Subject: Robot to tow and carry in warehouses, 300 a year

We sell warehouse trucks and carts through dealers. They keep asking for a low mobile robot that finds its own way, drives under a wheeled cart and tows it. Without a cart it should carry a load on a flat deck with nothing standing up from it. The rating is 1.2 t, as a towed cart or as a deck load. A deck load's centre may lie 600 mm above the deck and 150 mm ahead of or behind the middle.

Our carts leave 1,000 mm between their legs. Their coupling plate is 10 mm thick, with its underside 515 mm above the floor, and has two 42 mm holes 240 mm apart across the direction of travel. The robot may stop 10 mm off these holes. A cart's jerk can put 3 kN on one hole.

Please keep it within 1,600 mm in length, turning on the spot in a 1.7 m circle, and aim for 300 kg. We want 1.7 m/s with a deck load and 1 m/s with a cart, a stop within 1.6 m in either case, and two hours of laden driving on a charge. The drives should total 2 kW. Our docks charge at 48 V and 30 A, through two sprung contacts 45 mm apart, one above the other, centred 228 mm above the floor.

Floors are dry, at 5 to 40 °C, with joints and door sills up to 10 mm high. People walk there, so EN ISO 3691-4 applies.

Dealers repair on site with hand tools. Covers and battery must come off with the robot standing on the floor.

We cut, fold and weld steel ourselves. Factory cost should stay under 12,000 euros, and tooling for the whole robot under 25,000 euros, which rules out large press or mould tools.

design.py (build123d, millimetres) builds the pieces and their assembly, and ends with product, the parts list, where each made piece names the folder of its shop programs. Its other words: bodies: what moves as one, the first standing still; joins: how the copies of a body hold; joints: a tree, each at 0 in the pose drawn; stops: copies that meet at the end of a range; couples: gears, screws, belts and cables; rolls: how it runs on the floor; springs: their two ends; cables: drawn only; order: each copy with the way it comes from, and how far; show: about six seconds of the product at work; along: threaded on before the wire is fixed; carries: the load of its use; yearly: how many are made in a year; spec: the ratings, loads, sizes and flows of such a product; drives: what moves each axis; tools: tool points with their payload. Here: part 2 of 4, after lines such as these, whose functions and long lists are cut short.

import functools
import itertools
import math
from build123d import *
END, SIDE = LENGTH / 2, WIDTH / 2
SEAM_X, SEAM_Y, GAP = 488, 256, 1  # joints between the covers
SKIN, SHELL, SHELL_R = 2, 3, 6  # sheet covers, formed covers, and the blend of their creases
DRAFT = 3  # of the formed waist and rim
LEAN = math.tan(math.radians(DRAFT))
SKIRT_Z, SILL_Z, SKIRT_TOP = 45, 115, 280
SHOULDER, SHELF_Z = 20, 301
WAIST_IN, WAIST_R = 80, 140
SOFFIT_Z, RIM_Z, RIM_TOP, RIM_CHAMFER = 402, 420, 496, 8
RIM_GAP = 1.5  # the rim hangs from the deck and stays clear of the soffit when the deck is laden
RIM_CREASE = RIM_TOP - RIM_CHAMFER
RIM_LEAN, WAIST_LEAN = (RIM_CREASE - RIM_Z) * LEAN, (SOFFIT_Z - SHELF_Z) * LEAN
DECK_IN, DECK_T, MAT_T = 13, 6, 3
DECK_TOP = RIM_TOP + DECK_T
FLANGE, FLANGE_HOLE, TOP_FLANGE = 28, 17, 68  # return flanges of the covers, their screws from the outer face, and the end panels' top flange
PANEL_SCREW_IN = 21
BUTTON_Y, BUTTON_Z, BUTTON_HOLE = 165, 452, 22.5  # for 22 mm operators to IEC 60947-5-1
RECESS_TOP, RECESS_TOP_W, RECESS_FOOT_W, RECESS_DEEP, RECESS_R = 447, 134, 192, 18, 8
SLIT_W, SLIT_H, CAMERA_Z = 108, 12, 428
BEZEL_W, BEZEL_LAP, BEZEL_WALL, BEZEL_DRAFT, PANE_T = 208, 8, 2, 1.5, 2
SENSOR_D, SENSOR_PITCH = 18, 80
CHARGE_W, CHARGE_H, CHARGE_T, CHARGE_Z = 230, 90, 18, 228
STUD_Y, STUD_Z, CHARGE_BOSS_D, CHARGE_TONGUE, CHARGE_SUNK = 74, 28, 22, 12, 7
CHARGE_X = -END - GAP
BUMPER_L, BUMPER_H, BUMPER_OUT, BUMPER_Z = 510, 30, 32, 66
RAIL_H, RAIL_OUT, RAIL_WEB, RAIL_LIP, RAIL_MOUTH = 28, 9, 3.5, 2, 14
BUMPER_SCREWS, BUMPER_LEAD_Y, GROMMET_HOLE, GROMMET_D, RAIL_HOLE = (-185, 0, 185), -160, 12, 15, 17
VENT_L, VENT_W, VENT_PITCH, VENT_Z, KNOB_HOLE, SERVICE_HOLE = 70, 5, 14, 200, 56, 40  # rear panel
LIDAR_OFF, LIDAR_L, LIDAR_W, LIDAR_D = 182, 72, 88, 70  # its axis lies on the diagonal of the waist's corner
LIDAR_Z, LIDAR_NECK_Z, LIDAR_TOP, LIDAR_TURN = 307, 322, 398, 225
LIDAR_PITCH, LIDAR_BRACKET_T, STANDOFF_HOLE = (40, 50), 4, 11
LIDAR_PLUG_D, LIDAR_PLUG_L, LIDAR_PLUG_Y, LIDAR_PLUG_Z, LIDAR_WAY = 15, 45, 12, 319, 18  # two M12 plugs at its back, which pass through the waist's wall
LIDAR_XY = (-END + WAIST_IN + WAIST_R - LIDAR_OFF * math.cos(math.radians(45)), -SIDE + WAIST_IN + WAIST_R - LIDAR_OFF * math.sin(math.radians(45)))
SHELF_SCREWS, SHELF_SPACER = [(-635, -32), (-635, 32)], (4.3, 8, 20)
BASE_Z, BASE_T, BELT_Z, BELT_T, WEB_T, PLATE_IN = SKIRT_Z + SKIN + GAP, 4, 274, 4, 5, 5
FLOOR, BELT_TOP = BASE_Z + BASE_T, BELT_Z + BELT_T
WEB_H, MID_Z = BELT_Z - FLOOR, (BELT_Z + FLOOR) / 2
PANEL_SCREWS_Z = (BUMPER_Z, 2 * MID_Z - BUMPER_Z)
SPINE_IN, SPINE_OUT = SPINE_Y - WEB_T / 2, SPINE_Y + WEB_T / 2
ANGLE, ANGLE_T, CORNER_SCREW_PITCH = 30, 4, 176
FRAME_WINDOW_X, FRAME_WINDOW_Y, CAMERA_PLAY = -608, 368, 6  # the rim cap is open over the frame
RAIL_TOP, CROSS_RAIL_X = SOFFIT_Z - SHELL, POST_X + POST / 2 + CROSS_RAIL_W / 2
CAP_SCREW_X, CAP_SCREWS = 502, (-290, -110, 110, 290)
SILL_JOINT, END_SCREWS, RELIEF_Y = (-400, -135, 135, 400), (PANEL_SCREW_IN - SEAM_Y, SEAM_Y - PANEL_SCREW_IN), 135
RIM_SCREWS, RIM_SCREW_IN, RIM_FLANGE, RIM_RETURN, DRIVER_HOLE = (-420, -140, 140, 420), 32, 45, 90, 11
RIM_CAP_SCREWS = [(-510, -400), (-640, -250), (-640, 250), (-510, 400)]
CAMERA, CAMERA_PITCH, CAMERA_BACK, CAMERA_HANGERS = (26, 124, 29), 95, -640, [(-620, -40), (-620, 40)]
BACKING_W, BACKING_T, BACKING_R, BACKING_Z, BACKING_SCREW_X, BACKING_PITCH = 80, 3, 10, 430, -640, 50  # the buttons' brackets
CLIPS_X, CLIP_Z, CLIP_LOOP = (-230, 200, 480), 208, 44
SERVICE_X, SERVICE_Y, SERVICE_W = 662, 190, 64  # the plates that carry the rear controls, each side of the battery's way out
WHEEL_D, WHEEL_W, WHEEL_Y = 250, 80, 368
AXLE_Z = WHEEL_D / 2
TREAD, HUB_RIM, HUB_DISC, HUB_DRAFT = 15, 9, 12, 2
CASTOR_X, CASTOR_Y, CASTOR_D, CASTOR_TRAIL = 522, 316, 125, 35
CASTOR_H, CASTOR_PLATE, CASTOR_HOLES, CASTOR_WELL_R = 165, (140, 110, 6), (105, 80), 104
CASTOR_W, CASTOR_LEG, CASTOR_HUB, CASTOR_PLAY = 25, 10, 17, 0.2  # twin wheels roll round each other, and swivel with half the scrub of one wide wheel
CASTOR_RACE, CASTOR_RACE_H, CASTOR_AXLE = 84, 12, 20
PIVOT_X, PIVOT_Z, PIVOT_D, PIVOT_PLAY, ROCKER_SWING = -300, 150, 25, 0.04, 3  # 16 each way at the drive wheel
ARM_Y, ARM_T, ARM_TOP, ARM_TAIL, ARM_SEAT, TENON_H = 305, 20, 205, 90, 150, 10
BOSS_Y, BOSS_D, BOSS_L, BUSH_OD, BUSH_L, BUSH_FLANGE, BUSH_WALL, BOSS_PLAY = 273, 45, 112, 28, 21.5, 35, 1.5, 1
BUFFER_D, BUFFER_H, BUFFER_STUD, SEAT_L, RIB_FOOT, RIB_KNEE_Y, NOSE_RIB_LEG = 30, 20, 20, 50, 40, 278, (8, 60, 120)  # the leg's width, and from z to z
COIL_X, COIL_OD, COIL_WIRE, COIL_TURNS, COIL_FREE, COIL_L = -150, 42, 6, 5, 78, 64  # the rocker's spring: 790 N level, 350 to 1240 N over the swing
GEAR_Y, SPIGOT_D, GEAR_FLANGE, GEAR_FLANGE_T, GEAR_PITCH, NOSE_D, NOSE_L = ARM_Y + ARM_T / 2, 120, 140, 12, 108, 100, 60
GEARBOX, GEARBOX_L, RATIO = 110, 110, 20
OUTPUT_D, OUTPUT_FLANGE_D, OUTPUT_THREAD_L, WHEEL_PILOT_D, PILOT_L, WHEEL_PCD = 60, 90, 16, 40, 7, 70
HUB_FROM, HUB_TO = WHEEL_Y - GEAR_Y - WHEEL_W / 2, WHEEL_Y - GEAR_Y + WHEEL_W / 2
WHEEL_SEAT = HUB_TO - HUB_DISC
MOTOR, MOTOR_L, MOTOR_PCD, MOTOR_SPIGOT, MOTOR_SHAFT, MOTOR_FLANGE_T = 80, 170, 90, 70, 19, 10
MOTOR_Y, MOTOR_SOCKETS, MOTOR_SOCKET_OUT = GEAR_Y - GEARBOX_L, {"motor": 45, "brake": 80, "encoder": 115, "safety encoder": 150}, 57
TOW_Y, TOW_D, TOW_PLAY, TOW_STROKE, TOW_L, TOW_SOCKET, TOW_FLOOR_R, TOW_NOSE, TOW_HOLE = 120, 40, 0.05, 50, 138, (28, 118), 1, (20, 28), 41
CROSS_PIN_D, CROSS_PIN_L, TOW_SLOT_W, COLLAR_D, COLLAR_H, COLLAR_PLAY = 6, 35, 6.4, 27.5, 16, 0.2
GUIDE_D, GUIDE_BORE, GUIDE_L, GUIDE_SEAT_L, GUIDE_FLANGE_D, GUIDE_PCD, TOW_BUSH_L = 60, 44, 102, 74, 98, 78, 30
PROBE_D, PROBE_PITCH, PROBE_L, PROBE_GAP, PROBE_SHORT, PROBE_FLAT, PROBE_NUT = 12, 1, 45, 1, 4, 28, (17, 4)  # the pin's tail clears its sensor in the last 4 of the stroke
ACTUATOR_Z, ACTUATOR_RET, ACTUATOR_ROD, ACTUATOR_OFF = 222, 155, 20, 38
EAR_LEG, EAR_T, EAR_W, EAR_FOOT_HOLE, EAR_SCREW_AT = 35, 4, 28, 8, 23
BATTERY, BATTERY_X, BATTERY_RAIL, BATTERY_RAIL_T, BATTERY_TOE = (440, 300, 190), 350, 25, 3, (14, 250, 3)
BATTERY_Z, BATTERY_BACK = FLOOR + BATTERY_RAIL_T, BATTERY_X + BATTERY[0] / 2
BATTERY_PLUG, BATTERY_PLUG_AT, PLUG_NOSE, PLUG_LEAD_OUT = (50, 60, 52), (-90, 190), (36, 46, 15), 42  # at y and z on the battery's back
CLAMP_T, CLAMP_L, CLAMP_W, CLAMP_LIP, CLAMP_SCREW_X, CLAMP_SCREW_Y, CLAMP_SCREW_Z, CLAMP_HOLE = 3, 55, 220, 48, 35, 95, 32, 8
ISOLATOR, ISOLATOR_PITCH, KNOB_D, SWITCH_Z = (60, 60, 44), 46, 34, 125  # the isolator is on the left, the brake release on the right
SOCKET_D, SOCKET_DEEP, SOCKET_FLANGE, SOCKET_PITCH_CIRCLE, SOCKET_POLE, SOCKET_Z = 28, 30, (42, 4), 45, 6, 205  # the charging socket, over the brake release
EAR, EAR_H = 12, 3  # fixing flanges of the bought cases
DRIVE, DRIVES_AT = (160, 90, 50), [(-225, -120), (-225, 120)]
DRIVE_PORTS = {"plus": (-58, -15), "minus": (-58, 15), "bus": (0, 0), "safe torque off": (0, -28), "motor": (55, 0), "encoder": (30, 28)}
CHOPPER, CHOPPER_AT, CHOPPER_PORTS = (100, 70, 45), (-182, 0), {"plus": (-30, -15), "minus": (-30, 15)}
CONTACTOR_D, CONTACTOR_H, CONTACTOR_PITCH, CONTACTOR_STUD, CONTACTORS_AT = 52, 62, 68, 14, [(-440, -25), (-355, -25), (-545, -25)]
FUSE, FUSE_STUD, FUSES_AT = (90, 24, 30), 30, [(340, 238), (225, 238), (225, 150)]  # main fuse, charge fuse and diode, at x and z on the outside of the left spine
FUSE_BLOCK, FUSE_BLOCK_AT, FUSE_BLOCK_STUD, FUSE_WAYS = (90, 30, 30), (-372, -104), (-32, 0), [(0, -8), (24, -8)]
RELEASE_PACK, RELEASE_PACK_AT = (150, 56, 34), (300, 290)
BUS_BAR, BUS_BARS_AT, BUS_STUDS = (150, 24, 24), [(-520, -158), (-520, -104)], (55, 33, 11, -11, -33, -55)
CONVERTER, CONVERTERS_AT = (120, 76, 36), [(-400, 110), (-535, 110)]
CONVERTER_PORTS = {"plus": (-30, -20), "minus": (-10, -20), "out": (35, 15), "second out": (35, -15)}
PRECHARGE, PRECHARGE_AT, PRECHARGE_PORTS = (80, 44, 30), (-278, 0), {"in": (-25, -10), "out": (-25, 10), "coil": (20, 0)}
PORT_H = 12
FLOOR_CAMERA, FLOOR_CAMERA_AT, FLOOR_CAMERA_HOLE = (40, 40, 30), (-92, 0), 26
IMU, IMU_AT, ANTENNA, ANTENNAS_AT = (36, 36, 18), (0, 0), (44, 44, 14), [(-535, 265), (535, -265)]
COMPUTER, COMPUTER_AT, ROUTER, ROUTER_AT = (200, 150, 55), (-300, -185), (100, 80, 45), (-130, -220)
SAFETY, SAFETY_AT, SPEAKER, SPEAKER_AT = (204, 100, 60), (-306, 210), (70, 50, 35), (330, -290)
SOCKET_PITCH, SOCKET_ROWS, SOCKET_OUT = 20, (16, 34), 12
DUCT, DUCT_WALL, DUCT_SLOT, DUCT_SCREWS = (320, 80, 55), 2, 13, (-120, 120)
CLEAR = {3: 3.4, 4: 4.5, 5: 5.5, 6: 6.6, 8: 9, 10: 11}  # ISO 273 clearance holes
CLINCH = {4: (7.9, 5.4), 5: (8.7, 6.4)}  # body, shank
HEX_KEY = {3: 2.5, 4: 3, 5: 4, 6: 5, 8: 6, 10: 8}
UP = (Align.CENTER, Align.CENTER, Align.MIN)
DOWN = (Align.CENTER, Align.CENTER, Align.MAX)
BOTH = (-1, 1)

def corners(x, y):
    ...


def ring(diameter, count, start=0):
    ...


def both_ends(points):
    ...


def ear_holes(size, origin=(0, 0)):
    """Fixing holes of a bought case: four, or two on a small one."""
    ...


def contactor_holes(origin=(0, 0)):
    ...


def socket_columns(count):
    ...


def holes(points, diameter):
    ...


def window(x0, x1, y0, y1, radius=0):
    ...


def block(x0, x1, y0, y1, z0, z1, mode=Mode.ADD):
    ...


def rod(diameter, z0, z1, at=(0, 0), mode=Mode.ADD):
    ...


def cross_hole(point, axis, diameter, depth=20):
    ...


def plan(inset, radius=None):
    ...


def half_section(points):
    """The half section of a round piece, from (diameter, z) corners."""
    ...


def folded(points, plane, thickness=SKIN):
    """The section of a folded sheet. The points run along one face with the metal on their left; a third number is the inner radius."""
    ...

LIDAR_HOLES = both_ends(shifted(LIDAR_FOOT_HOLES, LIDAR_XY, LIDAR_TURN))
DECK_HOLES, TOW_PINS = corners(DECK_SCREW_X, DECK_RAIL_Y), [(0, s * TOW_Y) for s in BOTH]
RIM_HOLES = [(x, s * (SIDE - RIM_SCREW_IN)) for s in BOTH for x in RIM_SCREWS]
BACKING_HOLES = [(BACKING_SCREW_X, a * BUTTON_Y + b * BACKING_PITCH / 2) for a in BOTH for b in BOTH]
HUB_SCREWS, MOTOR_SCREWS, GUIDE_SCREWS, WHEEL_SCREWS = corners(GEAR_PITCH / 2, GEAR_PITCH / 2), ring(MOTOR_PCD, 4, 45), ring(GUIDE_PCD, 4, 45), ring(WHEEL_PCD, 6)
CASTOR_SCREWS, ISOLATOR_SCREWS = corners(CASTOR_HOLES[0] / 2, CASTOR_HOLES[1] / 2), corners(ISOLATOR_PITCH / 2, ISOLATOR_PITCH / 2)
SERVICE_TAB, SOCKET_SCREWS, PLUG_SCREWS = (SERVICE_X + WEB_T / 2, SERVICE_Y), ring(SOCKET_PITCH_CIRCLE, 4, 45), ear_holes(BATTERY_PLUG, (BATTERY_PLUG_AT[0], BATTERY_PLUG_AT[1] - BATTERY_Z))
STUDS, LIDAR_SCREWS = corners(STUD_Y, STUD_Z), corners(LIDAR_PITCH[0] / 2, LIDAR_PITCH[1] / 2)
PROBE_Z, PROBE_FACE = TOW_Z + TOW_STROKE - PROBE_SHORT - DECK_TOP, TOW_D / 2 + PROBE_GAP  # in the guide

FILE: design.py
def end_panel_holes():
    """Holes for the bumper, for the two screws behind it that go into the uprights, and for the shelf's screws."""
    for y in BUMPER_SCREWS:
        cross_hole((-END, y, BUMPER_Z), (1, 0, 0), CLINCH[4][1])
    cross_hole((-END, BUMPER_LEAD_Y, BUMPER_Z), (1, 0, 0), GROMMET_HOLE)
    for y in END_SCREWS:
        cross_hole((-END, y, BUMPER_Z), (1, 0, 0), CLEAR[5])
    for x, y in SHELF_SCREWS:
        cross_hole((x, y, SKIRT_TOP), (0, 0, 1), CLEAR[5])


END_SECTION = [(-END + TOP_FLANGE, SKIRT_TOP), (-END, SKIRT_TOP), (-END, SKIRT_Z)]  # it hangs on the belt plate


def make_front_panel():
    with BuildPart() as panel:
        extrude(folded(END_SECTION, Plane.XZ), amount=SEAM_Y - GAP, both=True)
        block(-END, -END + FLANGE, -RELIEF_Y - SKIN, RELIEF_Y + SKIN, SKIRT_TOP - 3 * SKIN, SKIRT_TOP, Mode.SUBTRACT)  # no bend over the charging block
        block(-END, -END + TOP_FLANGE, -SKIN, SKIN, SKIRT_TOP - SKIN, SKIRT_TOP, Mode.SUBTRACT)  # the flange is two arms
        block(-END, -END + SKIN, -RELIEF_Y, RELIEF_Y, SKIRT_TOP - 3 * SKIN, SKIRT_TOP)
        with BuildSketch(Plane.YZ.offset(-END)):
            with Locations((0, CHARGE_Z)):
                RectangleRounded(CHARGE_W + GAP, CHARGE_H + GAP, 4.5)
        extrude(amount=SKIN, mode=Mode.SUBTRACT)
        end_panel_holes()
    return panel.part


def make_rear_panel():
    with BuildPart() as panel:
        extrude(folded(END_SECTION, Plane.XZ), amount=SEAM_Y - GAP, both=True)
        with BuildSketch(Plane.YZ.offset(-END)):
            with Locations((0, VENT_Z)):
                with GridLocations(VENT_L + 20, VENT_PITCH, 3, 7):
                    SlotOverall(VENT_L, VENT_W)
        extrude(amount=SKIN, mode=Mode.SUBTRACT)
        end_panel_holes()
        for y, z, diameter in ((SERVICE_Y, SWITCH_Z, KNOB_HOLE), (-SERVICE_Y, SWITCH_Z, SERVICE_HOLE), (-SERVICE_Y, SOCKET_Z, KNOB_HOLE)):  # the isolator, the brake release and the charging socket are reached from outside
            cross_hole((-END, y, z), (1, 0, 0), diameter)
    return panel.part


def clear_uprights(way):
    """Stops the flange at the sill's joint short of the uprights; the face runs on, behind a relief."""
    for s in BOTH:
        start = SEAM_X - ANGLE - 2 * SKIN
        block(s * start, s * SEAM_X, -SIDE, -SIDE + FLANGE, SILL_Z, SILL_Z + way * 3 * SKIN, Mode.SUBTRACT)
        block(s * (start + SKIN), s * (SEAM_X - GAP), -SIDE, -SIDE + SKIN, SILL_Z, SILL_Z + way * 3 * SKIN)


def make_side_panel():
    """Skirt, shoulder and waist of one side in one sheet: it comes off with its sill, after four screws in its face."""
    points = [(-SIDE + WAIST_IN + FLANGE, RAIL_TOP), (-SIDE + WAIST_IN + (RAIL_TOP - SHELF_Z) * LEAN, RAIL_TOP), (-SIDE + WAIST_IN, SHELF_Z), (-SIDE + SHOULDER, SHELF_Z),
              (-SIDE, SHELF_Z - SHOULDER), (-SIDE, SILL_Z), (-SIDE + FLANGE, SILL_Z)]
    with BuildPart() as panel:
        extrude(folded(points, Plane.YZ), amount=SEAM_X - GAP, both=True)
        clear_uprights(1)
        for x in SILL_JOINT:
            cross_hole((x, -SIDE + FLANGE_HOLE, SILL_Z), (0, 0, 1), CLINCH[5][1])
        for s in BOTH:
            cross_hole((s * (SEAM_X - PANEL_SCREW_IN), -SIDE, PANEL_SCREWS_Z[1]), (0, 1, 0), CLEAR[5])
    return panel.part


def make_sill():
    points = [(-SIDE + FLANGE, SILL_Z), (-SIDE, SILL_Z), (-SIDE, SKIRT_Z), (-SIDE + FLANGE, SKIRT_Z)]
    with BuildPart() as sill:
        extrude(folded(points, Plane.YZ), amount=SEAM_X - GAP, both=True)
        clear_uprights(-1)
        for x in SILL_JOINT:
            cross_hole((x, -SIDE + FLANGE_HOLE, SILL_Z), (0, 0, 1), CLEAR[5])
            cross_hole((x, -SIDE + FLANGE_HOLE, SKIRT_Z), (0, 0, 1), DRIVER_HOLE)
        for s in BOTH:
            cross_hole((s * (SEAM_X - PANEL_SCREW_IN), -SIDE, PANEL_SCREWS_Z[0]), (0, 1, 0), CLEAR[5])
    return sill.part


def make_bumper_rail():
    """z runs along it and y outward."""
    with BuildPart() as rail:
        with BuildSketch():
            Rectangle(RAIL_H, RAIL_OUT, align=(Align.CENTER, Align.MIN))
            window(-RAIL_H / 2 + RAIL_LIP, RAIL_H / 2 - RAIL_LIP, RAIL_WEB, RAIL_OUT - RAIL_LIP)
            window(-RAIL_MOUTH / 2, RAIL_MOUTH / 2, RAIL_WEB, RAIL_OUT)
        extrude(amount=BUMPER_L / 2, both=True)
        with Locations(*[Plane((0, RAIL_WEB, z), z_dir=(0, 1, 0)) for z in BUMPER_SCREWS + END_SCREWS]):
            CounterSinkHole(CLEAR[4] / 2, 1.12 * 4, counter_sink_angle=90)
        cross_hole((0, 0, BUMPER_LEAD_Y), (0, 1, 0), RAIL_HOLE, 2 * RAIL_OUT)
    return rail.part


# ---------------------------------------------------------------- shoulder, waist, rim and deck
def tiers(rows):
    """A solid through plans (inset, z) or (inset, z, corner radius)."""
    with BuildPart() as solid:
        for inset, z, *radius in rows:
            with BuildSketch(Plane.XY.offset(z)):
                plan(inset, *radius)
        loft(ruled=True)
    return solid.part


def creases(part, *heights):
    return [e for e in part.edges() if any(all(abs(v.Z - z) < 0.01 for v in e.vertices()) for z in heights)]


@functools.cache
def shoulder_form(more=0):
    """The outside of shoulder and waist; more runs it on past its lower edge."""
    with BuildPart() as form:
        add(tiers([(-more, SHELF_Z - SHOULDER - more), (SHOULDER, SHELF_Z)]))
        add(tiers([(WAIST_IN, SHELF_Z, WAIST_R), (WAIST_IN + WAIST_LEAN, SOFFIT_Z, WAIST_R - WAIST_LEAN)]))
        fillet(creases(form.part, SHELF_Z, SOFFIT_Z), SHELL_R)
    return form.part


@functools.cache
def soffit_form(more=0):
    with BuildPart() as form:
        add(tiers([(RIM_Z - SOFFIT_Z, SOFFIT_Z), (RIM_GAP - more, RIM_Z - RIM_GAP + more)]))
        fillet(creases(form.part, SOFFIT_Z), SHELL_R)
    return form.part


@functools.cache
def rim_form(more=0):
    with BuildPart() as form:
        add(tiers([(-more * LEAN, RIM_Z - more), (RIM_LEAN, RIM_CREASE), (RIM_LEAN + RIM_CHAMFER, RIM_TOP)]))
        fillet(creases(form.part, RIM_CREASE, RIM_TOP), SHELL_R)
    return form.part


def formed_end(form, opening):
    """The front end of a form as a shell, open at its lowest (0) or highest (-1) face."""
    with BuildPart() as shell:
        add(form)
        offset(amount=-SHELL, openings=shell.faces().sort_by(Axis.Z)[opening])
        split(bisect_by=Plane.YZ.offset(-SEAM_X), keep=Keep.BOTTOM)
    return shell.part


LIDAR_PLANE = Plane((*LIDAR_XY, 0), x_dir=(math.cos(math.radians(LIDAR_TURN)), math.sin(math.radians(LIDAR_TURN)), 0), z_dir=(0, 0, 1))
LIDAR_SOCKETS = [Plane((-LIDAR_L / 2, s * LIDAR_PLUG_Y, LIDAR_PLUG_Z), z_dir=(-1, 0, 0)) for s in BOTH]  # supply with the safety outputs, and Ethernet
CAP_HOLES = [(-CAP_SCREW_X, y) for y in CAP_SCREWS]
SPACER_HOLE = SHELF_SPACER[1] + 1


def make_shoulder_cap():
    with BuildPart() as cap:
        add(formed_end(shoulder_form(), 0))
        with Locations(*[LIDAR_PLANE.location * socket.location for socket in LIDAR_SOCKETS]):
            Cylinder(LIDAR_WAY / 2, LIDAR_PLUG_L, align=UP, mode=Mode.SUBTRACT)
        holes(LIDAR_HOLES[:3], STANDOFF_HOLE)
        holes(CAP_HOLES, CLEAR[5])
        holes(SHELF_SCREWS, SPACER_HOLE)
    return cap.part


def soffit_notch():
    with BuildSketch() as notch:
        with Locations((-END + RECESS_DEEP + BEZEL_WALL + 5, 0)):
            RectangleRounded(60, BEZEL_W + GAP, 4, align=(Align.MAX, Align.CENTER))
    return notch.sketch


def make_soffit():
    with BuildPart() as soffit:
        add(formed_end(soffit_form(), -1))
        extrude(soffit_notch(), amount=RIM_TOP, mode=Mode.SUBTRACT)
        holes(CAP_HOLES, CLEAR[5])
        holes(RIM_CAP_SCREWS + CAMERA_HANGERS + BACKING_HOLES, DRIVER_HOLE)  # the rim cap comes off with the deck in place
    return soffit.part


def recess_outline(lap=0):
    """The camera's recess seen from the front, in y and z."""
    flare, foot = (RECESS_FOOT_W - RECESS_TOP_W) / 2 / (RECESS_TOP - SOFFIT_Z), SOFFIT_Z - 10
    half = RECESS_TOP_W / 2 + flare * (RECESS_TOP - foot)
    with BuildSketch() as outline:
        Polygon((-half, foot), (half, foot), (RECESS_TOP_W / 2, RECESS_TOP), (-RECESS_TOP_W / 2, RECESS_TOP), align=None)
        fillet(outline.vertices().group_by(Axis.Y)[-1], RECESS_R)
        if lap:
            offset(amount=lap)
    return outline.sketch


def rim_wall(y, z=BUTTON_Z):
    """The rim's leaning front face, with its normal outward."""
    return Plane((-END + (z - RIM_Z) * LEAN, y, z), x_dir=(0, -1, 0), z_dir=(-1, 0, LEAN))


def rim_flank(x):
    """The rim's leaning left face, with its normal outward."""
    return Plane((x, -SIDE + (BUTTON_Z - RIM_Z) * LEAN, BUTTON_Z), x_dir=(1, 0, 0), z_dir=(0, -1, LEAN))


def frame_window():
    """Open toward the seam, so that the cap slides off past the deck's frame and the camera"""
    with BuildSketch() as opening:
        with Locations((FRAME_WINDOW_X, 0)):
            Rectangle(-FRAME_WINDOW_X - SEAM_X + 20, 2 * FRAME_WINDOW_Y, align=(Align.MIN, Align.CENTER))
            Rectangle(2 * (FRAME_WINDOW_X - CAMERA_BACK + CAMERA_PLAY), CAMERA[1] + 2 * CAMERA_PLAY)
        fillet(opening.vertices(), 8)
    return opening.sketch


def make_rim_cap():
    with BuildPart() as cap:
        add(formed_end(rim_form(), 0))
        extrude(frame_window(), amount=DECK_TOP, mode=Mode.SUBTRACT)
        extrude(Plane.YZ.offset(-END) * recess_outline(), amount=RECESS_DEEP, both=True, mode=Mode.SUBTRACT)
        with Locations(*[rim_wall(s * BUTTON_Y) for s in BOTH]):
            Cylinder(BUTTON_HOLE / 2, 4 * SHELL, mode=Mode.SUBTRACT)
        holes(RIM_CAP_SCREWS + BACKING_HOLES, CLEAR[5])
    return cap.part


BEZEL_BACK, BEZEL_TOP, RIM_INSIDE = -END + RECESS_DEEP + BEZEL_WALL, RECESS_TOP + BEZEL_LAP, -END + SHELL / math.cos(math.radians(DRAFT))
# The bezel's face in x and z: it follows the soffit's chamfer, and then lies behind the rim's wall.
BEZEL_FACE = [(-END + RIM_Z - SOFFIT_Z, SOFFIT_Z), (-END + 0.5, RIM_Z - 0.5), (RIM_INSIDE, RIM_Z - 0.5), (RIM_INSIDE, RIM_Z), (RIM_INSIDE + (BEZEL_TOP - RIM_Z) * LEAN, BEZEL_TOP)]


def recess_plug(wall=0):
    """The camera's recess with its draft, grown by a wall."""
    with BuildPart() as plug:
        extrude(Plane.YZ.offset(-END) * recess_outline(wall), amount=RECESS_DEEP + wall, dir=(1, 0, 0), taper=BEZEL_DRAFT)
    return plug.part


def make_camera_bezel():
    slant = BEZEL_WALL * math.sqrt(2)
    back = [(BEZEL_FACE[-1][0] + BEZEL_WALL, BEZEL_TOP), (RIM_INSIDE + BEZEL_WALL, RIM_Z - SHELL - BEZEL_WALL + slant), (BEZEL_BACK, SOFFIT_Z + slant - BEZEL_WALL), (BEZEL_BACK, SOFFIT_Z)]
    with BuildPart() as bezel:
        with BuildSketch(Plane.XZ):
            Polygon(*BEZEL_FACE[::-1], (END, SOFFIT_Z), align=None)
        extrude(amount=BEZEL_W / 2, both=True)
        add(recess_plug(BEZEL_WALL), mode=Mode.INTERSECT)
        with BuildPart():  # its flange
            with BuildSketch(Plane.XZ):
                Polygon(*BEZEL_FACE[::-1], *back[::-1], align=None)
            extrude(amount=BEZEL_W / 2, both=True)
            with BuildSketch(Plane.YZ.offset(-END)):
                add(recess_outline(BEZEL_LAP))
                Rectangle(BEZEL_W, RIM_Z - 0.5, align=(Align.CENTER, Align.MIN))
            extrude(amount=2 * RECESS_DEEP, mode=Mode.INTERSECT)
        add(recess_plug(), mode=Mode.SUBTRACT)
        with BuildSketch(Plane.YZ.offset(BEZEL_BACK)):
            with Locations((0, CAMERA_Z)):
                RectangleRounded(SLIT_W, SLIT_H, 4)
        extrude(amount=-BEZEL_WALL, mode=Mode.SUBTRACT)
    return bezel.part


def make_camera_window():
    with BuildPart() as pane:
        with BuildSketch():
            RectangleRounded(SLIT_W + 12, SLIT_H + 12, 4)
        extrude(amount=PANE_T)
    return pane.part


def make_button_bracket():
    """Takes the blow on a button from the rim's wall into the deck"""
    roof = RIM_TOP - SHELL
    points = [(BACKING_SCREW_X + 20, roof), (RIM_INSIDE + (roof - RIM_Z) * LEAN, roof, BACKING_R), (RIM_INSIDE + (BACKING_Z - RIM_Z) * LEAN, BACKING_Z)]
    with BuildPart() as bracket:
        extrude(folded(points, Plane.XZ, BACKING_T), amount=BACKING_W / 2, both=True)
        holes([(BACKING_SCREW_X, s * BACKING_PITCH / 2, roof) for s in BOTH], 6)
        with Locations(rim_wall(0)):
            Cylinder(BUTTON_HOLE / 2, 6 * SHELL, mode=Mode.SUBTRACT)
    return bracket.part

def make_rim_side():
    points = [(-SIDE + RIM_FLANGE, RIM_TOP), (-SIDE + RIM_LEAN + RIM_CHAMFER, RIM_TOP), (-SIDE + RIM_LEAN, RIM_CREASE), (-SIDE, RIM_Z),
              (-SIDE + RIM_Z - SOFFIT_Z, SOFFIT_Z), (-SIDE + RIM_RETURN, SOFFIT_Z)]
    with BuildPart() as side:
        extrude(folded(points, Plane.YZ), amount=SEAM_X - GAP, both=True)
        for x in RIM_SCREWS:
            cross_hole((x, -SIDE + RIM_SCREW_IN, RIM_TOP), (0, 0, 1), CLEAR[5])
            cross_hole((x, -SIDE + RIM_SCREW_IN, SOFFIT_Z), (0, 0, 1), DRIVER_HOLE)
        for x, diameter in ((0, SENSOR_D + 0.5), (-SENSOR_PITCH / 2, CLEAR[4]), (SENSOR_PITCH / 2, CLEAR[4])):
            with Locations(rim_flank(x)):
                Cylinder(diameter / 2, 4 * SKIN, mode=Mode.SUBTRACT)
    return side.part


def make_deck_plate():
    """All its screws come from below, so the mat stays on."""
    with BuildPart() as deck:
        with BuildSketch():
            plan(DECK_IN)
        extrude(amount=DECK_T)
        holes(TOW_PINS, GUIDE_FLANGE_D + 1)
        holes(DECK_HOLES, 6)
        holes(RIM_HOLES + both_ends(RIM_CAP_SCREWS + CAMERA_HANGERS + BACKING_HOLES), 5)
    return deck.part


def make_deck_mat():
    with BuildPart() as mat:
        with BuildSketch():
            plan(DECK_IN)
        extrude(amount=MAT_T)
        holes(TOW_PINS, TOW_HOLE)  # round the flush tow pins
    return mat.part


# ---------------------------------------------------------------- bought: fasteners
def hexagon(across, z0, z1, mode=Mode.ADD):
    extrude(Plane.XY.offset(z0) * Face(Wire.make_polygon(ring(across / math.cos(math.radians(30)), 6))), amount=z1 - z0, dir=(0, 0, 1), mode=mode)


def make_cap_screw(d, length):
    with BuildPart() as screw:
        rod({3: 5.5, 4: 7, 5: 8.5, 6: 10, 8: 13, 10: 16}[d], 0, d)
        chamfer(screw.edges().group_by(Axis.Z)[-1], d / 10)
        rod(d, -length, 0)
        hexagon(HEX_KEY[d], 0.45 * d, d, Mode.SUBTRACT)
    return screw.part


def make_button_screw(d, length):
    with BuildPart() as screw:
        rod(1.9 * d, 0, 0.55 * d)
        fillet(screw.edges().group_by(Axis.Z)[-1], 0.47 * d)
        rod(d, -length, 0)
        hexagon(HEX_KEY[d - 1], 0.15 * d, d, Mode.SUBTRACT)
    return screw.part


def make_sunk_screw(d, length):
    with BuildPart() as screw:
        revolve(half_section([(0, 0), (0, -length), (d, -length), (d, -0.62 * d), (2.24 * d, 0)]), Axis.Z)
        hexagon({4: 2.5, 5: 3, 6: 4, 8: 5}[d], -0.44 * d, 0, Mode.SUBTRACT)
    return screw.part


def make_nut(d, across, height):
    with BuildPart() as nut:
        hexagon(across, 0, height)
        Hole(d / 2)
    return nut.part


def make_insert_nut():
    """ISO 7040 M6."""
    with BuildPart() as nut:
        hexagon(10, 0, 5.2)
        rod(9, 0, 7)
        Hole(3)
    return nut.part


def make_ring(bore, outside, height):
    with BuildPart() as washer:
        Cylinder(outside / 2, height, align=UP)
        Hole(bore / 2)
    return washer.part


def make_clinch_nut(d):
    with BuildPart() as nut:
        rod(CLINCH[d][0], 0, 2)
        rod(CLINCH[d][1], -0.9, 0)
        Hole(d / 2)
    return nut.part


def make_standoff(d, pitch, across, height, stud, depth):
    with BuildPart() as standoff:
        Cylinder(0.59 * across, height, align=UP)
        chamfer(standoff.edges().filter_by(GeomType.CIRCLE), 0.08 * across)
        with BuildSketch() as flats:
            RegularPolygon(across / 2, 6, major_radius=False, rotation=30)
        extrude(flats.sketch, amount=height, mode=Mode.INTERSECT)
        rod(d, height - depth, height, mode=Mode.SUBTRACT)
        rod(d - 1.3 * pitch, -1.5 * pitch, 0)  # undercut
        rod(d, -stud, -1.5 * pitch)
        chamfer(standoff.edges().group_by(Axis.Z)[0], 0.6 * pitch)
    return standoff.part


def make_grommet():
    """The panel's outer face is z = 0."""
    with BuildPart() as grommet:
        for z in (0, -SKIN - 2):
            rod(GROMMET_D, z, z + 2)
        fillet(grommet.edges().filter_by(GeomType.CIRCLE), 0.8)
        rod(GROMMET_HOLE, -SKIN, 0)
        Hole(4)
    return grommet.part


LUG_PALM, LUG_TUBE, LUG_END = 2, 6.8, 20.5


def make_cable_lug():
    """The wire leaves along x."""
    with BuildPart() as lug:
        rod(11, 0, LUG_PALM)
        block(0, LUG_END - 8, -5.5, 5.5, 0, LUG_PALM)
        holes([(0, 0)], 6.4)
        with Locations(Plane((LUG_END, 0, LUG_TUBE / 2 + 0.1), z_dir=(-1, 0, 0))):
            Cylinder(LUG_TUBE / 2, 9, align=UP)
            Cylinder(2.4, 7, align=UP, mode=Mode.SUBTRACT)
    return lug.part


def make_harness_clip():
    """It stands on a spine with z inward; the cables lie in the loop above its screw."""
    with BuildPart() as clip:
        with BuildSketch(Plane.YZ):
            with Locations((10, 0)):
                RectangleRounded(CLIP_LOOP + 4, CLIP_LOOP, 6, align=Align.MIN)
            window(12, 12 + CLIP_LOOP, 2, CLIP_LOOP - 2, 4)
            with Locations((-8, 0)):
                Rectangle(26, 2, align=Align.MIN)
        extrude(amount=8, both=True)
        holes([(0, 0)], CLEAR[5])
    return clip.part


# ---------------------------------------------------------------- bought: bushes, buffers, wheels and castors
def make_buffer():
    with BuildPart() as buffer:
        rod(BUFFER_D, 0, BUFFER_H)
        rod(8, -BUFFER_STUD, 0)
    return buffer.part


HUB_D = WHEEL_D - 2 * TREAD


def make_wheel_hub():
    """Measured as the gearbox is."""
    mouth = HUB_D - 2 * HUB_RIM
    floor = mouth - 2 * (WHEEL_SEAT - HUB_FROM) * math.tan(math.radians(HUB_DRAFT))
    with BuildPart() as hub:
        revolve(half_section([(mouth, HUB_FROM), (HUB_D, HUB_FROM), (HUB_D, HUB_TO), (WHEEL_PILOT_D, HUB_TO), (WHEEL_PILOT_D, WHEEL_SEAT + 1), (WHEEL_PILOT_D + 2, WHEEL_SEAT), (floor, WHEEL_SEAT)]), Axis.Z)
        fillet(hub.edges().filter_by(GeomType.CIRCLE).filter_by(lambda e: abs(e.radius - floor / 2) < 0.01), 8)
        holes(WHEEL_SCREWS, CLEAR[8])
    return hub.part


def make_tyre():
    with BuildPart() as tyre:
        rod(WHEEL_D, HUB_FROM, HUB_TO)
        fillet(tyre.edges().filter_by(GeomType.CIRCLE), 8)
        holes([(0, 0)], HUB_D)
    return tyre.part


def make_pivot_bush():
    with BuildPart() as bush:
        rod(BUSH_OD, BUSH_WALL - BUSH_L, 0)
        chamfer(bush.edges().group_by(Axis.Z)[0], 0.4)
        rod(BUSH_FLANGE, 0, BUSH_WALL)
        Hole(PIVOT_D / 2)
    return bush.part


def make_tow_bush():
    with BuildPart() as bush:
        add(make_ring(TOW_D, GUIDE_BORE, TOW_BUSH_L))
        chamfer(bush.edges().filter_by(GeomType.CIRCLE), 0.5)
    return bush.part


CROWN_Z, CASTOR_AXLE_Z, FORK_T = -CASTOR_PLATE[2] - CASTOR_RACE_H, CASTOR_D / 2 - CASTOR_H, 5


def make_castor_plate():
    with BuildPart() as plate:
        Box(*CASTOR_PLATE, align=DOWN)
        fillet(plate.edges().filter_by(Axis.Z), 12)
        holes(CASTOR_SCREWS, CLEAR[10])
        rod(CASTOR_RACE, -CASTOR_PLATE[2], CROWN_Z + CASTOR_RACE_H / 2)  # upper race
        rod(20, -CASTOR_PLATE[2], CROWN_Z - FORK_T - 1)  # king pin
        rod(30, CROWN_Z - FORK_T - 0.1, CROWN_Z - FORK_T - 5)
    return plate.part


CASTOR_WHEEL_Y = CASTOR_LEG / 2 + CASTOR_PLAY


def make_castor_fork():
    """One leg between the two wheels, which trail at +x."""
    nut_y = CASTOR_WHEEL_Y + CASTOR_HUB + CASTOR_PLAY
    with BuildPart() as fork:
        with BuildSketch(Plane.XZ):
            with Locations((CASTOR_TRAIL, CASTOR_AXLE_Z)):
                Circle(20)
            Polygon((-CASTOR_RACE / 2 + 2, CROWN_Z), (-CASTOR_RACE / 2 + 2, CROWN_Z - 20), (CASTOR_TRAIL - 14, CASTOR_AXLE_Z - 13), (CASTOR_TRAIL + 19, CASTOR_AXLE_Z), (CASTOR_RACE / 2 - 2, CROWN_Z), align=None)
        extrude(amount=CASTOR_LEG / 2, both=True)
        rod(CASTOR_RACE, CROWN_Z - 14, CROWN_Z + CASTOR_RACE_H / 2 - 0.05)  # crown and lower race
        rod(20.1, CROWN_Z - FORK_T, 0, mode=Mode.SUBTRACT)
        rod(31, CROWN_Z - FORK_T - 6, CROWN_Z - FORK_T, mode=Mode.SUBTRACT)  # the king pin's head
        with Locations(Location((CASTOR_TRAIL, 0, CASTOR_AXLE_Z), (90, 0, 0))):
            Cylinder(CASTOR_AXLE / 2, 2 * nut_y)
        for s in BOTH:
            with BuildSketch(Plane((CASTOR_TRAIL, s * nut_y, CASTOR_AXLE_Z), (0, 0, 1), (0, s, 0))):
                RegularPolygon(12, 6, major_radius=False)
            extrude(amount=7)
    return fork.part


def make_castor_wheel():
    """z = 0 faces the fork's leg."""
    with BuildPart() as wheel:
        Cylinder(CASTOR_D / 2, CASTOR_W, align=UP)
        fillet(wheel.edges().filter_by(GeomType.CIRCLE), 5)
        rod(CASTOR_D - 36, 8, CASTOR_W, mode=Mode.SUBTRACT)
        rod(48, 0, CASTOR_HUB)
        Hole(CASTOR_AXLE / 2 + 0.05)
    return wheel.part


# ---------------------------------------------------------------- bought: gearbox and motor; z = 0 is the mounting face
def square(size, z0, z1, radius=8):
    with BuildSketch(Plane.XY.offset(z0)) as outline:
        RectangleRounded(size, size, radius)
    extrude(outline.sketch, amount=z1 - z0, dir=(0, 0, 1))


PINCH_PLANE = Plane((14.5, 6, 17 - GEARBOX_L), z_dir=(0, 1, 0))  # under the head of the screw that shuts the input's hub


def make_gearbox_case():
    with BuildPart() as case:
        square(GEAR_FLANGE, 0, GEAR_FLANGE_T, 12)
        holes(HUB_SCREWS, CLEAR[10])
        revolve(half_section([(0, NOSE_L), (NOSE_D, NOSE_L), (NOSE_D, 0), (SPIGOT_D - 0.1, 0), (SPIGOT_D - 0.1, -10), (GEARBOX, -16), (GEARBOX, -GEARBOX_L + 30), (0, -GEARBOX_L + 30)]), Axis.Z)
        square(MOTOR, -GEARBOX_L, -GEARBOX_L + 30, 6)
        rod(OUTPUT_D + 0.1, -20, NOSE_L, mode=Mode.SUBTRACT)  # two taper roller bearings carry the wheel
        rod(90, -2, NOSE_L - 18, mode=Mode.SUBTRACT)  # the room between them
        rod(96, -66, -20, mode=Mode.SUBTRACT)  # ring gear
        rod(30.1, -74, -66, mode=Mode.SUBTRACT)  # input bearing
        rod(50, -GEARBOX_L, -74, mode=Mode.SUBTRACT)
        rod(MOTOR_SPIGOT + 0.04, -GEARBOX_L, -GEARBOX_L + 4, mode=Mode.SUBTRACT)
        for point in MOTOR_SCREWS:
            rod(5, -GEARBOX_L, -GEARBOX_L + 14, point, Mode.SUBTRACT)
        with Locations(PINCH_PLANE):
            Cylinder(5, GEARBOX, align=UP, mode=Mode.SUBTRACT)
    return case.part


def make_gearbox_output():
    with BuildPart() as output:
        rod(WHEEL_PILOT_D - 0.04, WHEEL_SEAT, WHEEL_SEAT + PILOT_L)
        chamfer(output.edges().group_by(Axis.Z)[-1], 1)
        rod(OUTPUT_FLANGE_D, NOSE_L + 0.1, WHEEL_SEAT)
        rod(OUTPUT_D, -21, WHEEL_SEAT)
        rod(84, -30, -20.1)  # carrier
        for point in ring(54, 3):
            rod(40, -62, -30, point)  # planets
        for point in WHEEL_SCREWS:
            rod(8, WHEEL_SEAT - OUTPUT_THREAD_L, WHEEL_SEAT, point, Mode.SUBTRACT)
    return output.part


def make_gearbox_input():
    with BuildPart() as pinion:
        rod(13, -64, -32)  # sun
        rod(44, -65.9, -63)
        rod(30, -75, -65)
        rod(42, -GEARBOX_L + 8, -74.1)  # clamping hub
        rod(MOTOR_SHAFT, -GEARBOX_L, -74.5, mode=Mode.SUBTRACT)
        block(0, GEARBOX, -0.75, 0.75, -GEARBOX_L, -80, Mode.SUBTRACT)  # slit
        with Locations(PINCH_PLANE):
            Cylinder(4.5, GEARBOX, align=UP, mode=Mode.SUBTRACT)
            Cylinder(CLEAR[5] / 2, 6, align=DOWN, mode=Mode.SUBTRACT)
            Cylinder(2.5, GEARBOX, align=DOWN, mode=Mode.SUBTRACT)
    return pinion.part


def make_motor_case():
    with BuildPart() as case:
        square(MOTOR, -MOTOR_L, 0, 6)
        for x, y in MOTOR_SCREWS:
            block(x - math.copysign(5.5, x), 2 * x, y - math.copysign(5.5, y), 2 * y, -MOTOR_L, -MOTOR_FLANGE_T, Mode.SUBTRACT)  # room for the screws
        rod(MOTOR_SPIGOT, 0, 3)
        rod(25.1, -112, 3, mode=Mode.SUBTRACT)
        rod(70, -102, -14, mode=Mode.SUBTRACT)
        rod(70, -MOTOR_L + 3, -110, mode=Mode.SUBTRACT)
        holes(MOTOR_SCREWS, CLEAR[5])
        with Locations(*[Plane((1 - MOTOR / 2, 0, -z), z_dir=(-1, 0, 0)) for z in MOTOR_SOCKETS.values()]):  # keyed plugs
            Cylinder(11, MOTOR_SOCKET_OUT - MOTOR / 2 + 1, align=UP)
    return case.part


def make_motor_stator():
    with BuildPart() as stator:
        rod(70, -90, -26)
        rod(64, -100, -16)  # end windings
        Hole(21)
    return stator.part


def make_motor_rotor():
    with BuildPart() as rotor:
        rod(MOTOR_SHAFT, 0, 35)
        rod(25, -110, 3)
        rod(41, -90, -26)  # magnets
        rod(32, -26, -14.1)
        rod(32, -101.9, -90)
        rod(12, -158, -110)
        rod(56, -117, -113)  # brake disc
    return rotor.part


def make_motor_brake():
    with BuildPart() as brake:
        rod(70, -142, -117.2)
        Hole(8)
    return brake.part


def make_motor_encoder():
    with BuildPart() as encoder:
        rod(44, -162, -142)
        rod(12.2, -159, -142, mode=Mode.SUBTRACT)
    return encoder.part


# ---------------------------------------------------------------- bought: tow actuator; the rear eye is the origin
ACTUATOR_GLAND = (-32, 0, 29)


def make_actuator_housing():
    low, high, top = 14, 44, ACTUATOR_RET - 17
    with BuildPart() as housing:
        with BuildSketch(Plane.XY.offset(low)):
            with Locations((ACTUATOR_OFF / 2, 0)):
                SlotCenterToCenter(ACTUATOR_OFF, 44)
        extrude(amount=high - low)
        fillet(housing.edges().filter_by(Plane.XY), 2.5)
        Box(ACTUATOR_ROD, ACTUATOR_ROD, low, align=UP)
        Cylinder(ACTUATOR_ROD / 2, ACTUATOR_ROD, rotation=(90, 0, 0))
        cross_hole((0, 0, 0), (0, 1, 0), 6.4, 2 * ACTUATOR_ROD)
        rod(33, high, top)
        rod(36, top - 14, top)  # wiper
        rod(34, high, high + 58, (ACTUATOR_OFF, 0))  # motor
        with Locations(Plane(ACTUATOR_GLAND, z_dir=(1, 0, 0))):
            Cylinder(5, 12, align=UP)
        rod(ACTUATOR_ROD + 0.2, high - 2, top, mode=Mode.SUBTRACT)
    return housing.part


def make_actuator_rod():
    with BuildPart() as ram:
        rod(ACTUATOR_ROD, 42, ACTUATOR_RET + ACTUATOR_ROD / 2)
        chamfer(ram.edges().group_by(Axis.Z)[-1], 0.8)
        cross_hole((0, 0, ACTUATOR_RET), (1, 0, 0), CROSS_PIN_D, 2 * ACTUATOR_ROD)
    return ram.part


def make_pin_sensor():
    """z = 0 is its face. It switches on when the tow pin's tail has passed it, so a broken lead reads as not home."""
    with BuildPart() as sensor:
        rod(PROBE_D, 0, PROBE_L - 10)
        rod(PROBE_D - 2, 0, PROBE_L)  # its plug
    return sensor.part


# ---------------------------------------------------------------- bought: electrics, each with its plugs on
def case(size):
    """A case on a flange with fixing holes."""
    with BuildPart() as unit:
        Box(*size, align=UP)
        fillet(unit.edges().filter_by(Axis.Z), 4)
        chamfer(unit.edges().group_by(Axis.Z)[-1], 1)
        Box(size[0], size[1] + 2 * EAR, EAR_H, align=UP)
        holes(ear_holes(size), CLEAR[4])
    return unit.part


def top_plugs(points, top, size=(14, 14)):
    with Locations(*[(x, y, top) for x, y in points]):
        Box(*size, PORT_H, align=UP)


def side_plugs(size, columns, way):
    with Locations(*[(x, way * (size[1] + SOCKET_OUT) / 2, z) for x in socket_columns(columns) for z in SOCKET_ROWS]):
        Box(14, SOCKET_OUT, 12)


def studs(points, top):
    """Terminal studs with the cable lugs' nuts."""
    for point in points:
        rod(13, top, top + 7, point)
        rod(8, top, top + PORT_H, point)


def make_battery():
    with BuildPart() as battery:
        Box(*BATTERY, align=UP)
        fillet(battery.edges().filter_by(Axis.Z), 8)
        chamfer(battery.edges().group_by(Axis.Z)[0], 2)
        block(-BATTERY[0] / 2 + 15, BATTERY[0] / 2 - 15, -BATTERY[1] / 2 + 15, BATTERY[1] / 2 - 15, BATTERY[2] - 1.5, BATTERY[2], Mode.SUBTRACT)  # lid
        block(-BATTERY[0] / 2 - BATTERY_TOE[0], 0, -BATTERY_TOE[1] / 2, BATTERY_TOE[1] / 2, 0, BATTERY_TOE[2])  # its front foot goes under the catches
        with Locations((BATTERY[0] / 2, BATTERY_PLUG_AT[0], BATTERY_PLUG_AT[1] - BATTERY_Z)):  # its socket
            Box(2 * PLUG_NOSE[2] + 1, PLUG_NOSE[0] + 0.5, PLUG_NOSE[1] + 0.5, mode=Mode.SUBTRACT)
        for y, z in PLUG_SCREWS:
            cross_hole((BATTERY[0] / 2, y, z), (1, 0, 0), 4, 16)
        block(BATTERY[0] / 2 - 25, BATTERY[0] / 2, -10, 90, 125, 160, Mode.SUBTRACT)  # grip
        for s in BOTH:
            cross_hole((BATTERY[0] / 2, s * CLAMP_SCREW_Y, CLAMP_SCREW_Z - BATTERY_RAIL_T), (1, 0, 0), 6, 24)
    return battery.part


def make_battery_plug():
    """An angled plug, locked by two screws; its leads leave toward -x."""
    with BuildPart() as plug:
        add(case(BATTERY_PLUG))
        Box(*PLUG_NOSE, align=DOWN)
        chamfer(plug.edges().group_by(Axis.Z)[0], 1)
    return plug.part


ISOLATOR_POSTS = [(s * 15, ISOLATOR[1] / 2 + PORT_H, -ISOLATOR[2] / 2) for s in BOTH]


def make_isolator_body():
    with BuildPart() as body:
        square(ISOLATOR[0], -ISOLATOR[2], 0, 5)
        rod(10.1, -15, 0, mode=Mode.SUBTRACT)
        rod(20.2, -15, -10, mode=Mode.SUBTRACT)
        for point in ISOLATOR_SCREWS:
            rod(4, -10, 0, point, Mode.SUBTRACT)
        with Locations(*[Plane(point, z_dir=(0, -1, 0)) for point in ISOLATOR_POSTS]):
            Cylinder(7, PORT_H, align=UP)
    return body.part


def make_isolator_knob():
    with BuildPart() as knob:
        rod(10, -15, 1)
        rod(20, -15, -10.1)  # contact rotor
        rod(KNOB_D, 0.5, 10)
        block(-4, 4, -KNOB_D / 2 + 1, KNOB_D / 2 - 1, 10, 25)
    return knob.part


def make_servo_drive():
    with BuildPart() as drive:
        add(case(DRIVE))
        top_plugs(DRIVE_PORTS.values(), DRIVE[2], (16, 20))
    return drive.part


def make_chopper():
    with BuildPart() as chopper:
        add(case(CHOPPER))
        top_plugs(CHOPPER_PORTS.values(), CHOPPER[2])
    return chopper.part


CONTACTOR_PORTS = {"in": (-CONTACTOR_STUD, 0), "out": (CONTACTOR_STUD, 0), "coil and mirror": (0, 17)}


def make_contactor():
    with BuildPart() as contactor:
        with BuildSketch():
            SlotCenterToCenter(CONTACTOR_PITCH, 14, rotation=90)
        extrude(amount=EAR_H)
        Cylinder(CONTACTOR_D / 2, CONTACTOR_H, align=UP)
        holes(contactor_holes(), CLEAR[4])
        studs([CONTACTOR_PORTS["in"], CONTACTOR_PORTS["out"]], CONTACTOR_H)
        top_plugs([CONTACTOR_PORTS["coil and mirror"]], CONTACTOR_H, (16, 8))
    return contactor.part


def make_fuse():
    with BuildPart() as fuse:
        add(case(FUSE))
        studs([(s * FUSE_STUD, 0) for s in BOTH], FUSE[2])
        block(-16, 16, -9, 9, FUSE[2], FUSE[2] + 9)  # the link
    return fuse.part


def make_diode():
    with BuildPart() as diode:
        add(case(FUSE))
        studs([(s * FUSE_STUD, 0) for s in BOTH], FUSE[2])
    return diode.part


def make_release_pack():
    with BuildPart() as pack:
        add(case(RELEASE_PACK))
        top_plugs([(0, 0)], RELEASE_PACK[2])
    return pack.part


def make_fuse_block():
    with BuildPart() as fuses:
        add(case(FUSE_BLOCK))
        studs([FUSE_BLOCK_STUD], FUSE_BLOCK[2])
        top_plugs(FUSE_WAYS, FUSE_BLOCK[2], (10, 8))
        top_plugs([(x, 6) for x, _ in FUSE_WAYS], FUSE_BLOCK[2], (5, 14))  # the blade fuses
    return fuses.part


def make_bus_bar():
    with BuildPart() as bar:
        add(case(BUS_BAR))
        studs([(x, 0) for x in BUS_STUDS], BUS_BAR[2])
    return bar.part


def make_converter():
    with BuildPart() as converter:
        add(case(CONVERTER))
        top_plugs(CONVERTER_PORTS.values(), CONVERTER[2])
    return converter.part


def make_precharge():
    with BuildPart() as module:
        add(case(PRECHARGE))
        top_plugs(PRECHARGE_PORTS.values(), PRECHARGE[2])
    return module.part


def make_computer():
    with BuildPart() as computer:
        add(case(COMPUTER))
        with Locations((0, 0, COMPUTER[2])):
            with GridLocations(12, 0, 15, 1):
                Box(8, 2 * COMPUTER[1], 10, align=DOWN, mode=Mode.SUBTRACT)  # fins
        side_plugs(COMPUTER, 4, -1)
    return computer.part


def make_router():
    with BuildPart() as router:
        add(case(ROUTER))
        side_plugs(ROUTER, 3, -1)
    return router.part


def make_safety_controller():
    with BuildPart() as controller:
        add(case(SAFETY))
        side_plugs(SAFETY, 9, 1)
    return controller.part


def make_speaker():
    with BuildPart() as speaker:
        add(case(SPEAKER))
        Cone(21, 8, 10, align=UP, mode=Mode.SUBTRACT)
        top_plugs([(0, 0)], SPEAKER[2], (10, 8))
    return speaker.part


def make_floor_camera():
    with BuildPart() as camera:
        add(case(FLOOR_CAMERA))
        rod(FLOOR_CAMERA_HOLE - 2, -BASE_T + 1, 0)  # lens with its ring light
        top_plugs([(0, 0)], FLOOR_CAMERA[2], (12, 8))
    return camera.part


def make_imu():
    with BuildPart() as imu:
        add(case(IMU))
        block(-IMU[0] / 2 - PORT_H, 0, -5, 5, 6, 16)
    return imu.part


def make_antenna():
    with BuildPart() as antenna:
        add(case(ANTENNA))
        with Locations((0, 0, ANTENNA[2])):
            Cone(12, 8, 70, align=UP)
        block(0, ANTENNA[0] / 2 + PORT_H, -4, 4, 5, 13)
    return antenna.part


def make_duct():
    with BuildPart() as duct:
        Box(*DUCT, align=UP)
        block(-DUCT[0], DUCT[0], DUCT_WALL - DUCT[1] / 2, DUCT[1] / 2 - DUCT_WALL, EAR_H, DUCT[2], Mode.SUBTRACT)
        with Locations(*[(x, 0, 8) for x in socket_columns(DUCT[0] // SOCKET_PITCH)]):
            Box(DUCT_SLOT, 2 * DUCT[1], DUCT[2], align=UP, mode=Mode.SUBTRACT)
        holes([(x, 0) for x in DUCT_SCREWS], CLEAR[4])
    return duct.part


def make_lidar():
    with BuildPart() as lidar:
        with BuildSketch():
            RectangleRounded(LIDAR_L - 1, LIDAR_W - 1, 6)
        extrude(amount=LIDAR_NECK_Z - LIDAR_Z)
        neck, top = LIDAR_NECK_Z - LIDAR_Z, LIDAR_TOP - LIDAR_Z
        revolve(half_section([(0, neck), (LIDAR_D, neck), (LIDAR_D, neck + 8), (LIDAR_D - 1, neck + 9), (LIDAR_D - 5, top - 12), (LIDAR_D - 2, top - 11), (LIDAR_D - 2, top - 1), (LIDAR_D - 4, top), (0, top)]), Axis.Z)
        block(-LIDAR_L / 2, -LIDAR_L / 4, -2 * LIDAR_PLUG_Y, 2 * LIDAR_PLUG_Y, 2, neck + 7)
        with Locations(*[Pos(0, 0, -LIDAR_Z) * socket.location for socket in LIDAR_SOCKETS]):  # its plugs, coded A and D
            Cylinder(LIDAR_PLUG_D / 2, LIDAR_PLUG_L, align=UP)
        for point in LIDAR_SCREWS:
            rod(5, 0, 10, point, Mode.SUBTRACT)
    return lidar.part


def make_depth_camera():
    """z = 0 is its back."""
    with BuildPart() as camera:
        with BuildSketch():
            SlotOverall(*CAMERA[1:])
        extrude(amount=CAMERA[0])
        for x in (-47, -15, 15, 47):
            rod(9, CAMERA[0] - 1, CAMERA[0], (x, 0), Mode.SUBTRACT)  # lenses
        rod(12, -PORT_H, 0)
        for s in BOTH:
            rod(4, 0, 8, (s * CAMERA_PITCH / 2, 0), Mode.SUBTRACT)
    return camera.part


SENSOR_DEEP = 36


def make_side_sensor():
    """z = 0 is the rim's outer face."""
    with BuildPart() as sensor:
        with BuildSketch(Plane.XY.offset(-SKIN)):
            SlotCenterToCenter(SENSOR_PITCH, 24)
        extrude(amount=-7)
        rod(SENSOR_D, -SENSOR_DEEP, 0.5)
        holes([(s * SENSOR_PITCH / 2, 0) for s in BOTH], 4)
    return sensor.part


def make_contact_edge():
    """Drawn as its rail is."""
    with BuildPart() as edge:
        with BuildSketch() as section:
            with Locations((0, RAIL_OUT)):
                Rectangle(BUMPER_H, BUMPER_OUT - RAIL_OUT, align=(Align.CENTER, Align.MIN))
            fillet(section.vertices().group_by(Axis.Y)[-1], 7)
            window(-9, 9, RAIL_OUT + 4, BUMPER_OUT - 4, 3.5)  # switching chamber
            with Locations((0, RAIL_WEB + 0.1)):
                Rectangle(RAIL_MOUTH - 0.2, RAIL_OUT - RAIL_WEB, align=(Align.CENTER, Align.MIN))
                Rectangle(RAIL_MOUTH + 3, RAIL_OUT - RAIL_LIP - RAIL_WEB - 0.1, align=(Align.CENTER, Align.MIN))
        extrude(amount=BUMPER_L / 2, both=True)
    return edge.part


STOP_D, STOP_OUT, STOP_TRAVEL, BUTTON_D, BUTTON_TRAVEL, OPERATOR_D, OPERATOR_DEEP = 48, 23, 4, 40, 2, 22, 47
OPERATOR_GRIP = SHELL + BACKING_T


def make_stop_body():
    with BuildPart() as body:
        rod(30, 0, 6)
        rod(OPERATOR_D, -13, 0)
        rod(18.2, -2, 6, mode=Mode.SUBTRACT)
    return body.part


def make_stop_head():
    with BuildPart() as head:
        rod(STOP_D, 6 + STOP_TRAVEL, STOP_OUT)
        fillet(head.edges().group_by(Axis.Z)[-1], 5)
        rod(18, STOP_TRAVEL - 2, STOP_OUT - 5)
    return head.part


def make_button_body():
    with BuildPart() as body:
        rod(BUTTON_D, 0, 4)
        chamfer(body.edges().group_by(Axis.Z)[-1], 1.5)
        rod(OPERATOR_D, -13, 0)
        rod(BUTTON_D - 11.8, 0.5, 4, mode=Mode.SUBTRACT)
        rod(12.1, -8, 4, mode=Mode.SUBTRACT)
    return body.part


def make_button_cap():
    with BuildPart() as cap:
        rod(BUTTON_D - 12, 0.5 + BUTTON_TRAVEL, 4.5)
        rod(12, BUTTON_TRAVEL - 8, 4)
    return cap.part


def make_release_body():
    with BuildPart() as body:
        add(make_stop_body())
        rod(12.1, -10, 0, mode=Mode.SUBTRACT)
        rod(16.2, -10, -6, mode=Mode.SUBTRACT)
    return body.part


def make_release_knob():
    with BuildPart() as knob:
        rod(16, -10, -6.1)  # cam
        rod(12, -10, 0)
        rod(18, -2, 8)
        block(-3, 3, -13, 13, 6.5, 20)
    return knob.part


def make_charge_socket():
    """z = 0 is the back of its flange."""
    mouth = SOCKET_FLANGE[1] + 14
    with BuildPart() as socket:
        square(SOCKET_FLANGE[0], 0, SOCKET_FLANGE[1], 4)
        holes(SOCKET_SCREWS, CLEAR[4])
        rod(SOCKET_D, -SOCKET_DEEP, mouth)
        rod(SOCKET_D - 4, 6, mouth, mode=Mode.SUBTRACT)
        block(0, SOCKET_D, -1.5, 1.5, 6, mouth, Mode.SUBTRACT)  # keyway
        for s in BOTH:
            rod(6, -12, 6, (0, s * SOCKET_POLE), Mode.SUBTRACT)  # sunk contacts
    return socket.part


def make_operator_nut():
    with BuildPart() as nut:
        rod(30, -OPERATOR_GRIP - 6, -OPERATOR_GRIP)
        with PolarLocations(15, 12):
            Cylinder(1.5, 30, mode=Mode.SUBTRACT)
        Hole(OPERATOR_D / 2)
    return nut.part


def make_contact_block():
    with BuildPart() as contacts:
        square(30, -19, -13, 2)
        block(-10, 10, -19, 19, -OPERATOR_DEEP, -19)
        for point in corners(5, 14):
            rod(6, -OPERATOR_DEEP, 2 - OPERATOR_DEEP, point, Mode.SUBTRACT)  # terminal screws
    return contacts.part


# ---------------------------------------------------------------- places
def at(x, y, z, up=(0, 0, 1), along=None):
    return Plane((x, y, z), x_dir=along, z_dir=up).location


def on(points, z, up=1):
    return [at(x, y, z, (0, 0, up), (1, 0, 0)) for x, y in points]


def outward(s, y, x=0, z=AXLE_Z):
    """On side s, with z pointing out of the robot."""
    return at(x, s * y, z, (0, s, 0), (1, 0, 0))


def on_pivot(s, y):
    """On the rocker's pivot of side s, with z pointing out of the robot and y up."""
    return at(PIVOT_X, s * y, PIVOT_Z, (0, s, 0), (-s, 0, 0))


def across(x, s):
    """For a plate that is drawn in y and z."""
    return at(x, 0, 0, (s, 0, 0), (0, s, 0))


def standing(x, y, z):
    """A plate's x along the robot and its y up."""
    return at(x, y, z, (0, -1, 0), (1, 0, 0))


HALF_TURNS = [Rot(0, 0, 0), Rot(0, 0, 180)]  # front then rear, or left then right
FLIP = Rot(180, 0, 0)
QUARTERS = [Pos(0, 0, MID_Z) * turn * flip for turn in HALF_TURNS for flip in (Rot(0, 0, 0), FLIP)]
CASTORS = corners(CASTOR_X, CASTOR_Y)
CASTOR_PLACES = [Location((x, y, CASTOR_H), (0, 0, 180 * (x < 0))) for x, y in CASTORS]

HUBS = [outward(s, GEAR_Y) for s in BOTH]
MOTORS = [outward(s, MOTOR_Y) for s in BOTH]
NUT_H, WASHER_T, SLOT_WASHER_T = 5.2, 1.6, 1
LIDARS = [turn * LIDAR_PLANE.location for turn in HALF_TURNS]
CHARGE = at(CHARGE_X, 0, CHARGE_Z, (-1, 0, 0), (0, -1, 0))
BUMPERS = [turn * at(-END, 0, BUMPER_Z, (0, 1, 0), (0, 0, -1)) for turn in HALF_TURNS]
STOPS = [turn * rim_wall(-BUTTON_Y).location for turn in HALF_TURNS]
BUTTONS = [turn * rim_wall(BUTTON_Y).location for turn in HALF_TURNS]  # power at the front; reset at the rear
CAMERAS = [turn * at(CAMERA_BACK, 0, CAMERA_Z, (-1, 0, 0), (0, -1, 0)) for turn in HALF_TURNS]
SENSORS = [turn * rim_flank(0).location for turn in HALF_TURNS]
CLIPS = [at(x, s * SPINE_IN, CLIP_Z, (0, -s, 0), (s, 0, 0)) for s in BOTH for x in CLIPS_X]
SERVICE_PLATES = [at(SERVICE_X, s * SERVICE_Y, 0, (1, 0, 0), (0, 1, 0)) for s in BOTH]
ISOLATOR_PLACE, RELEASE, CHARGE_SOCKET = SERVICE_PLATES[0] * Pos(0, SWITCH_Z), *[SERVICE_PLATES[1] * Pos(0, z, WEB_T) for z in (SWITCH_Z, SOCKET_Z)]
MAIN_FUSE, CHARGE_FUSE, DIODE = [outward(-1, SPINE_OUT, x, z) for x, z in FUSES_AT]
PLUG_PLACE = at(BATTERY_BACK, *BATTERY_PLUG_AT, (1, 0, 0), (0, 1, 0))
BATTERY_FIXINGS = [at(BATTERY_BACK + CLAMP_T, s * CLAMP_SCREW_Y, FLOOR + CLAMP_SCREW_Z, (1, 0, 0)) for s in BOTH]
GUIDES = [turn * Pos(*TOW_PINS[0], DECK_TOP) for turn in HALF_TURNS]
PROBES = [place * at(0, PROBE_FACE, PROBE_Z, (0, 1, 0), (1, 0, 0)) for place in GUIDES]
COILS = [(COIL_X, s * ARM_Y) for s in BOTH]
CABLE_LUGS = [CHARGE * Pos(STUD_Y, s * STUD_Z, -CHARGE_T - WASHER_T - NUT_H) * FLIP * Rot(0, 0, turn) for s, turn in ((1, 180), (-1, 90))]  # plus, minus
EAR_Y = ACTUATOR_ROD / 2 + EAR_T
CORNER_FIXINGS = [quarter * place for quarter in QUARTERS for z in (-CORNER_SCREW_PITCH / 2, CORNER_SCREW_PITCH / 2)
                  for place in (at(-END + FLANGE_HOLE, -SEAM_Y, z, (0, 1, 0)), at(-SEAM_X, -SIDE + FLANGE_HOLE, z, (1, 0, 0)))]
UPRIGHTS = [quarter * place for quarter in QUARTERS for place in (Pos(-SEAM_X, -SIDE + SKIN, 0), at(-END + SKIN, -SEAM_Y, 0, (0, 0, -1), (0, 1, 0)))]
SILL_FIXINGS = [turn * Pos(x, -SIDE + FLANGE_HOLE, SILL_Z) for turn in HALF_TURNS for x in SILL_JOINT]
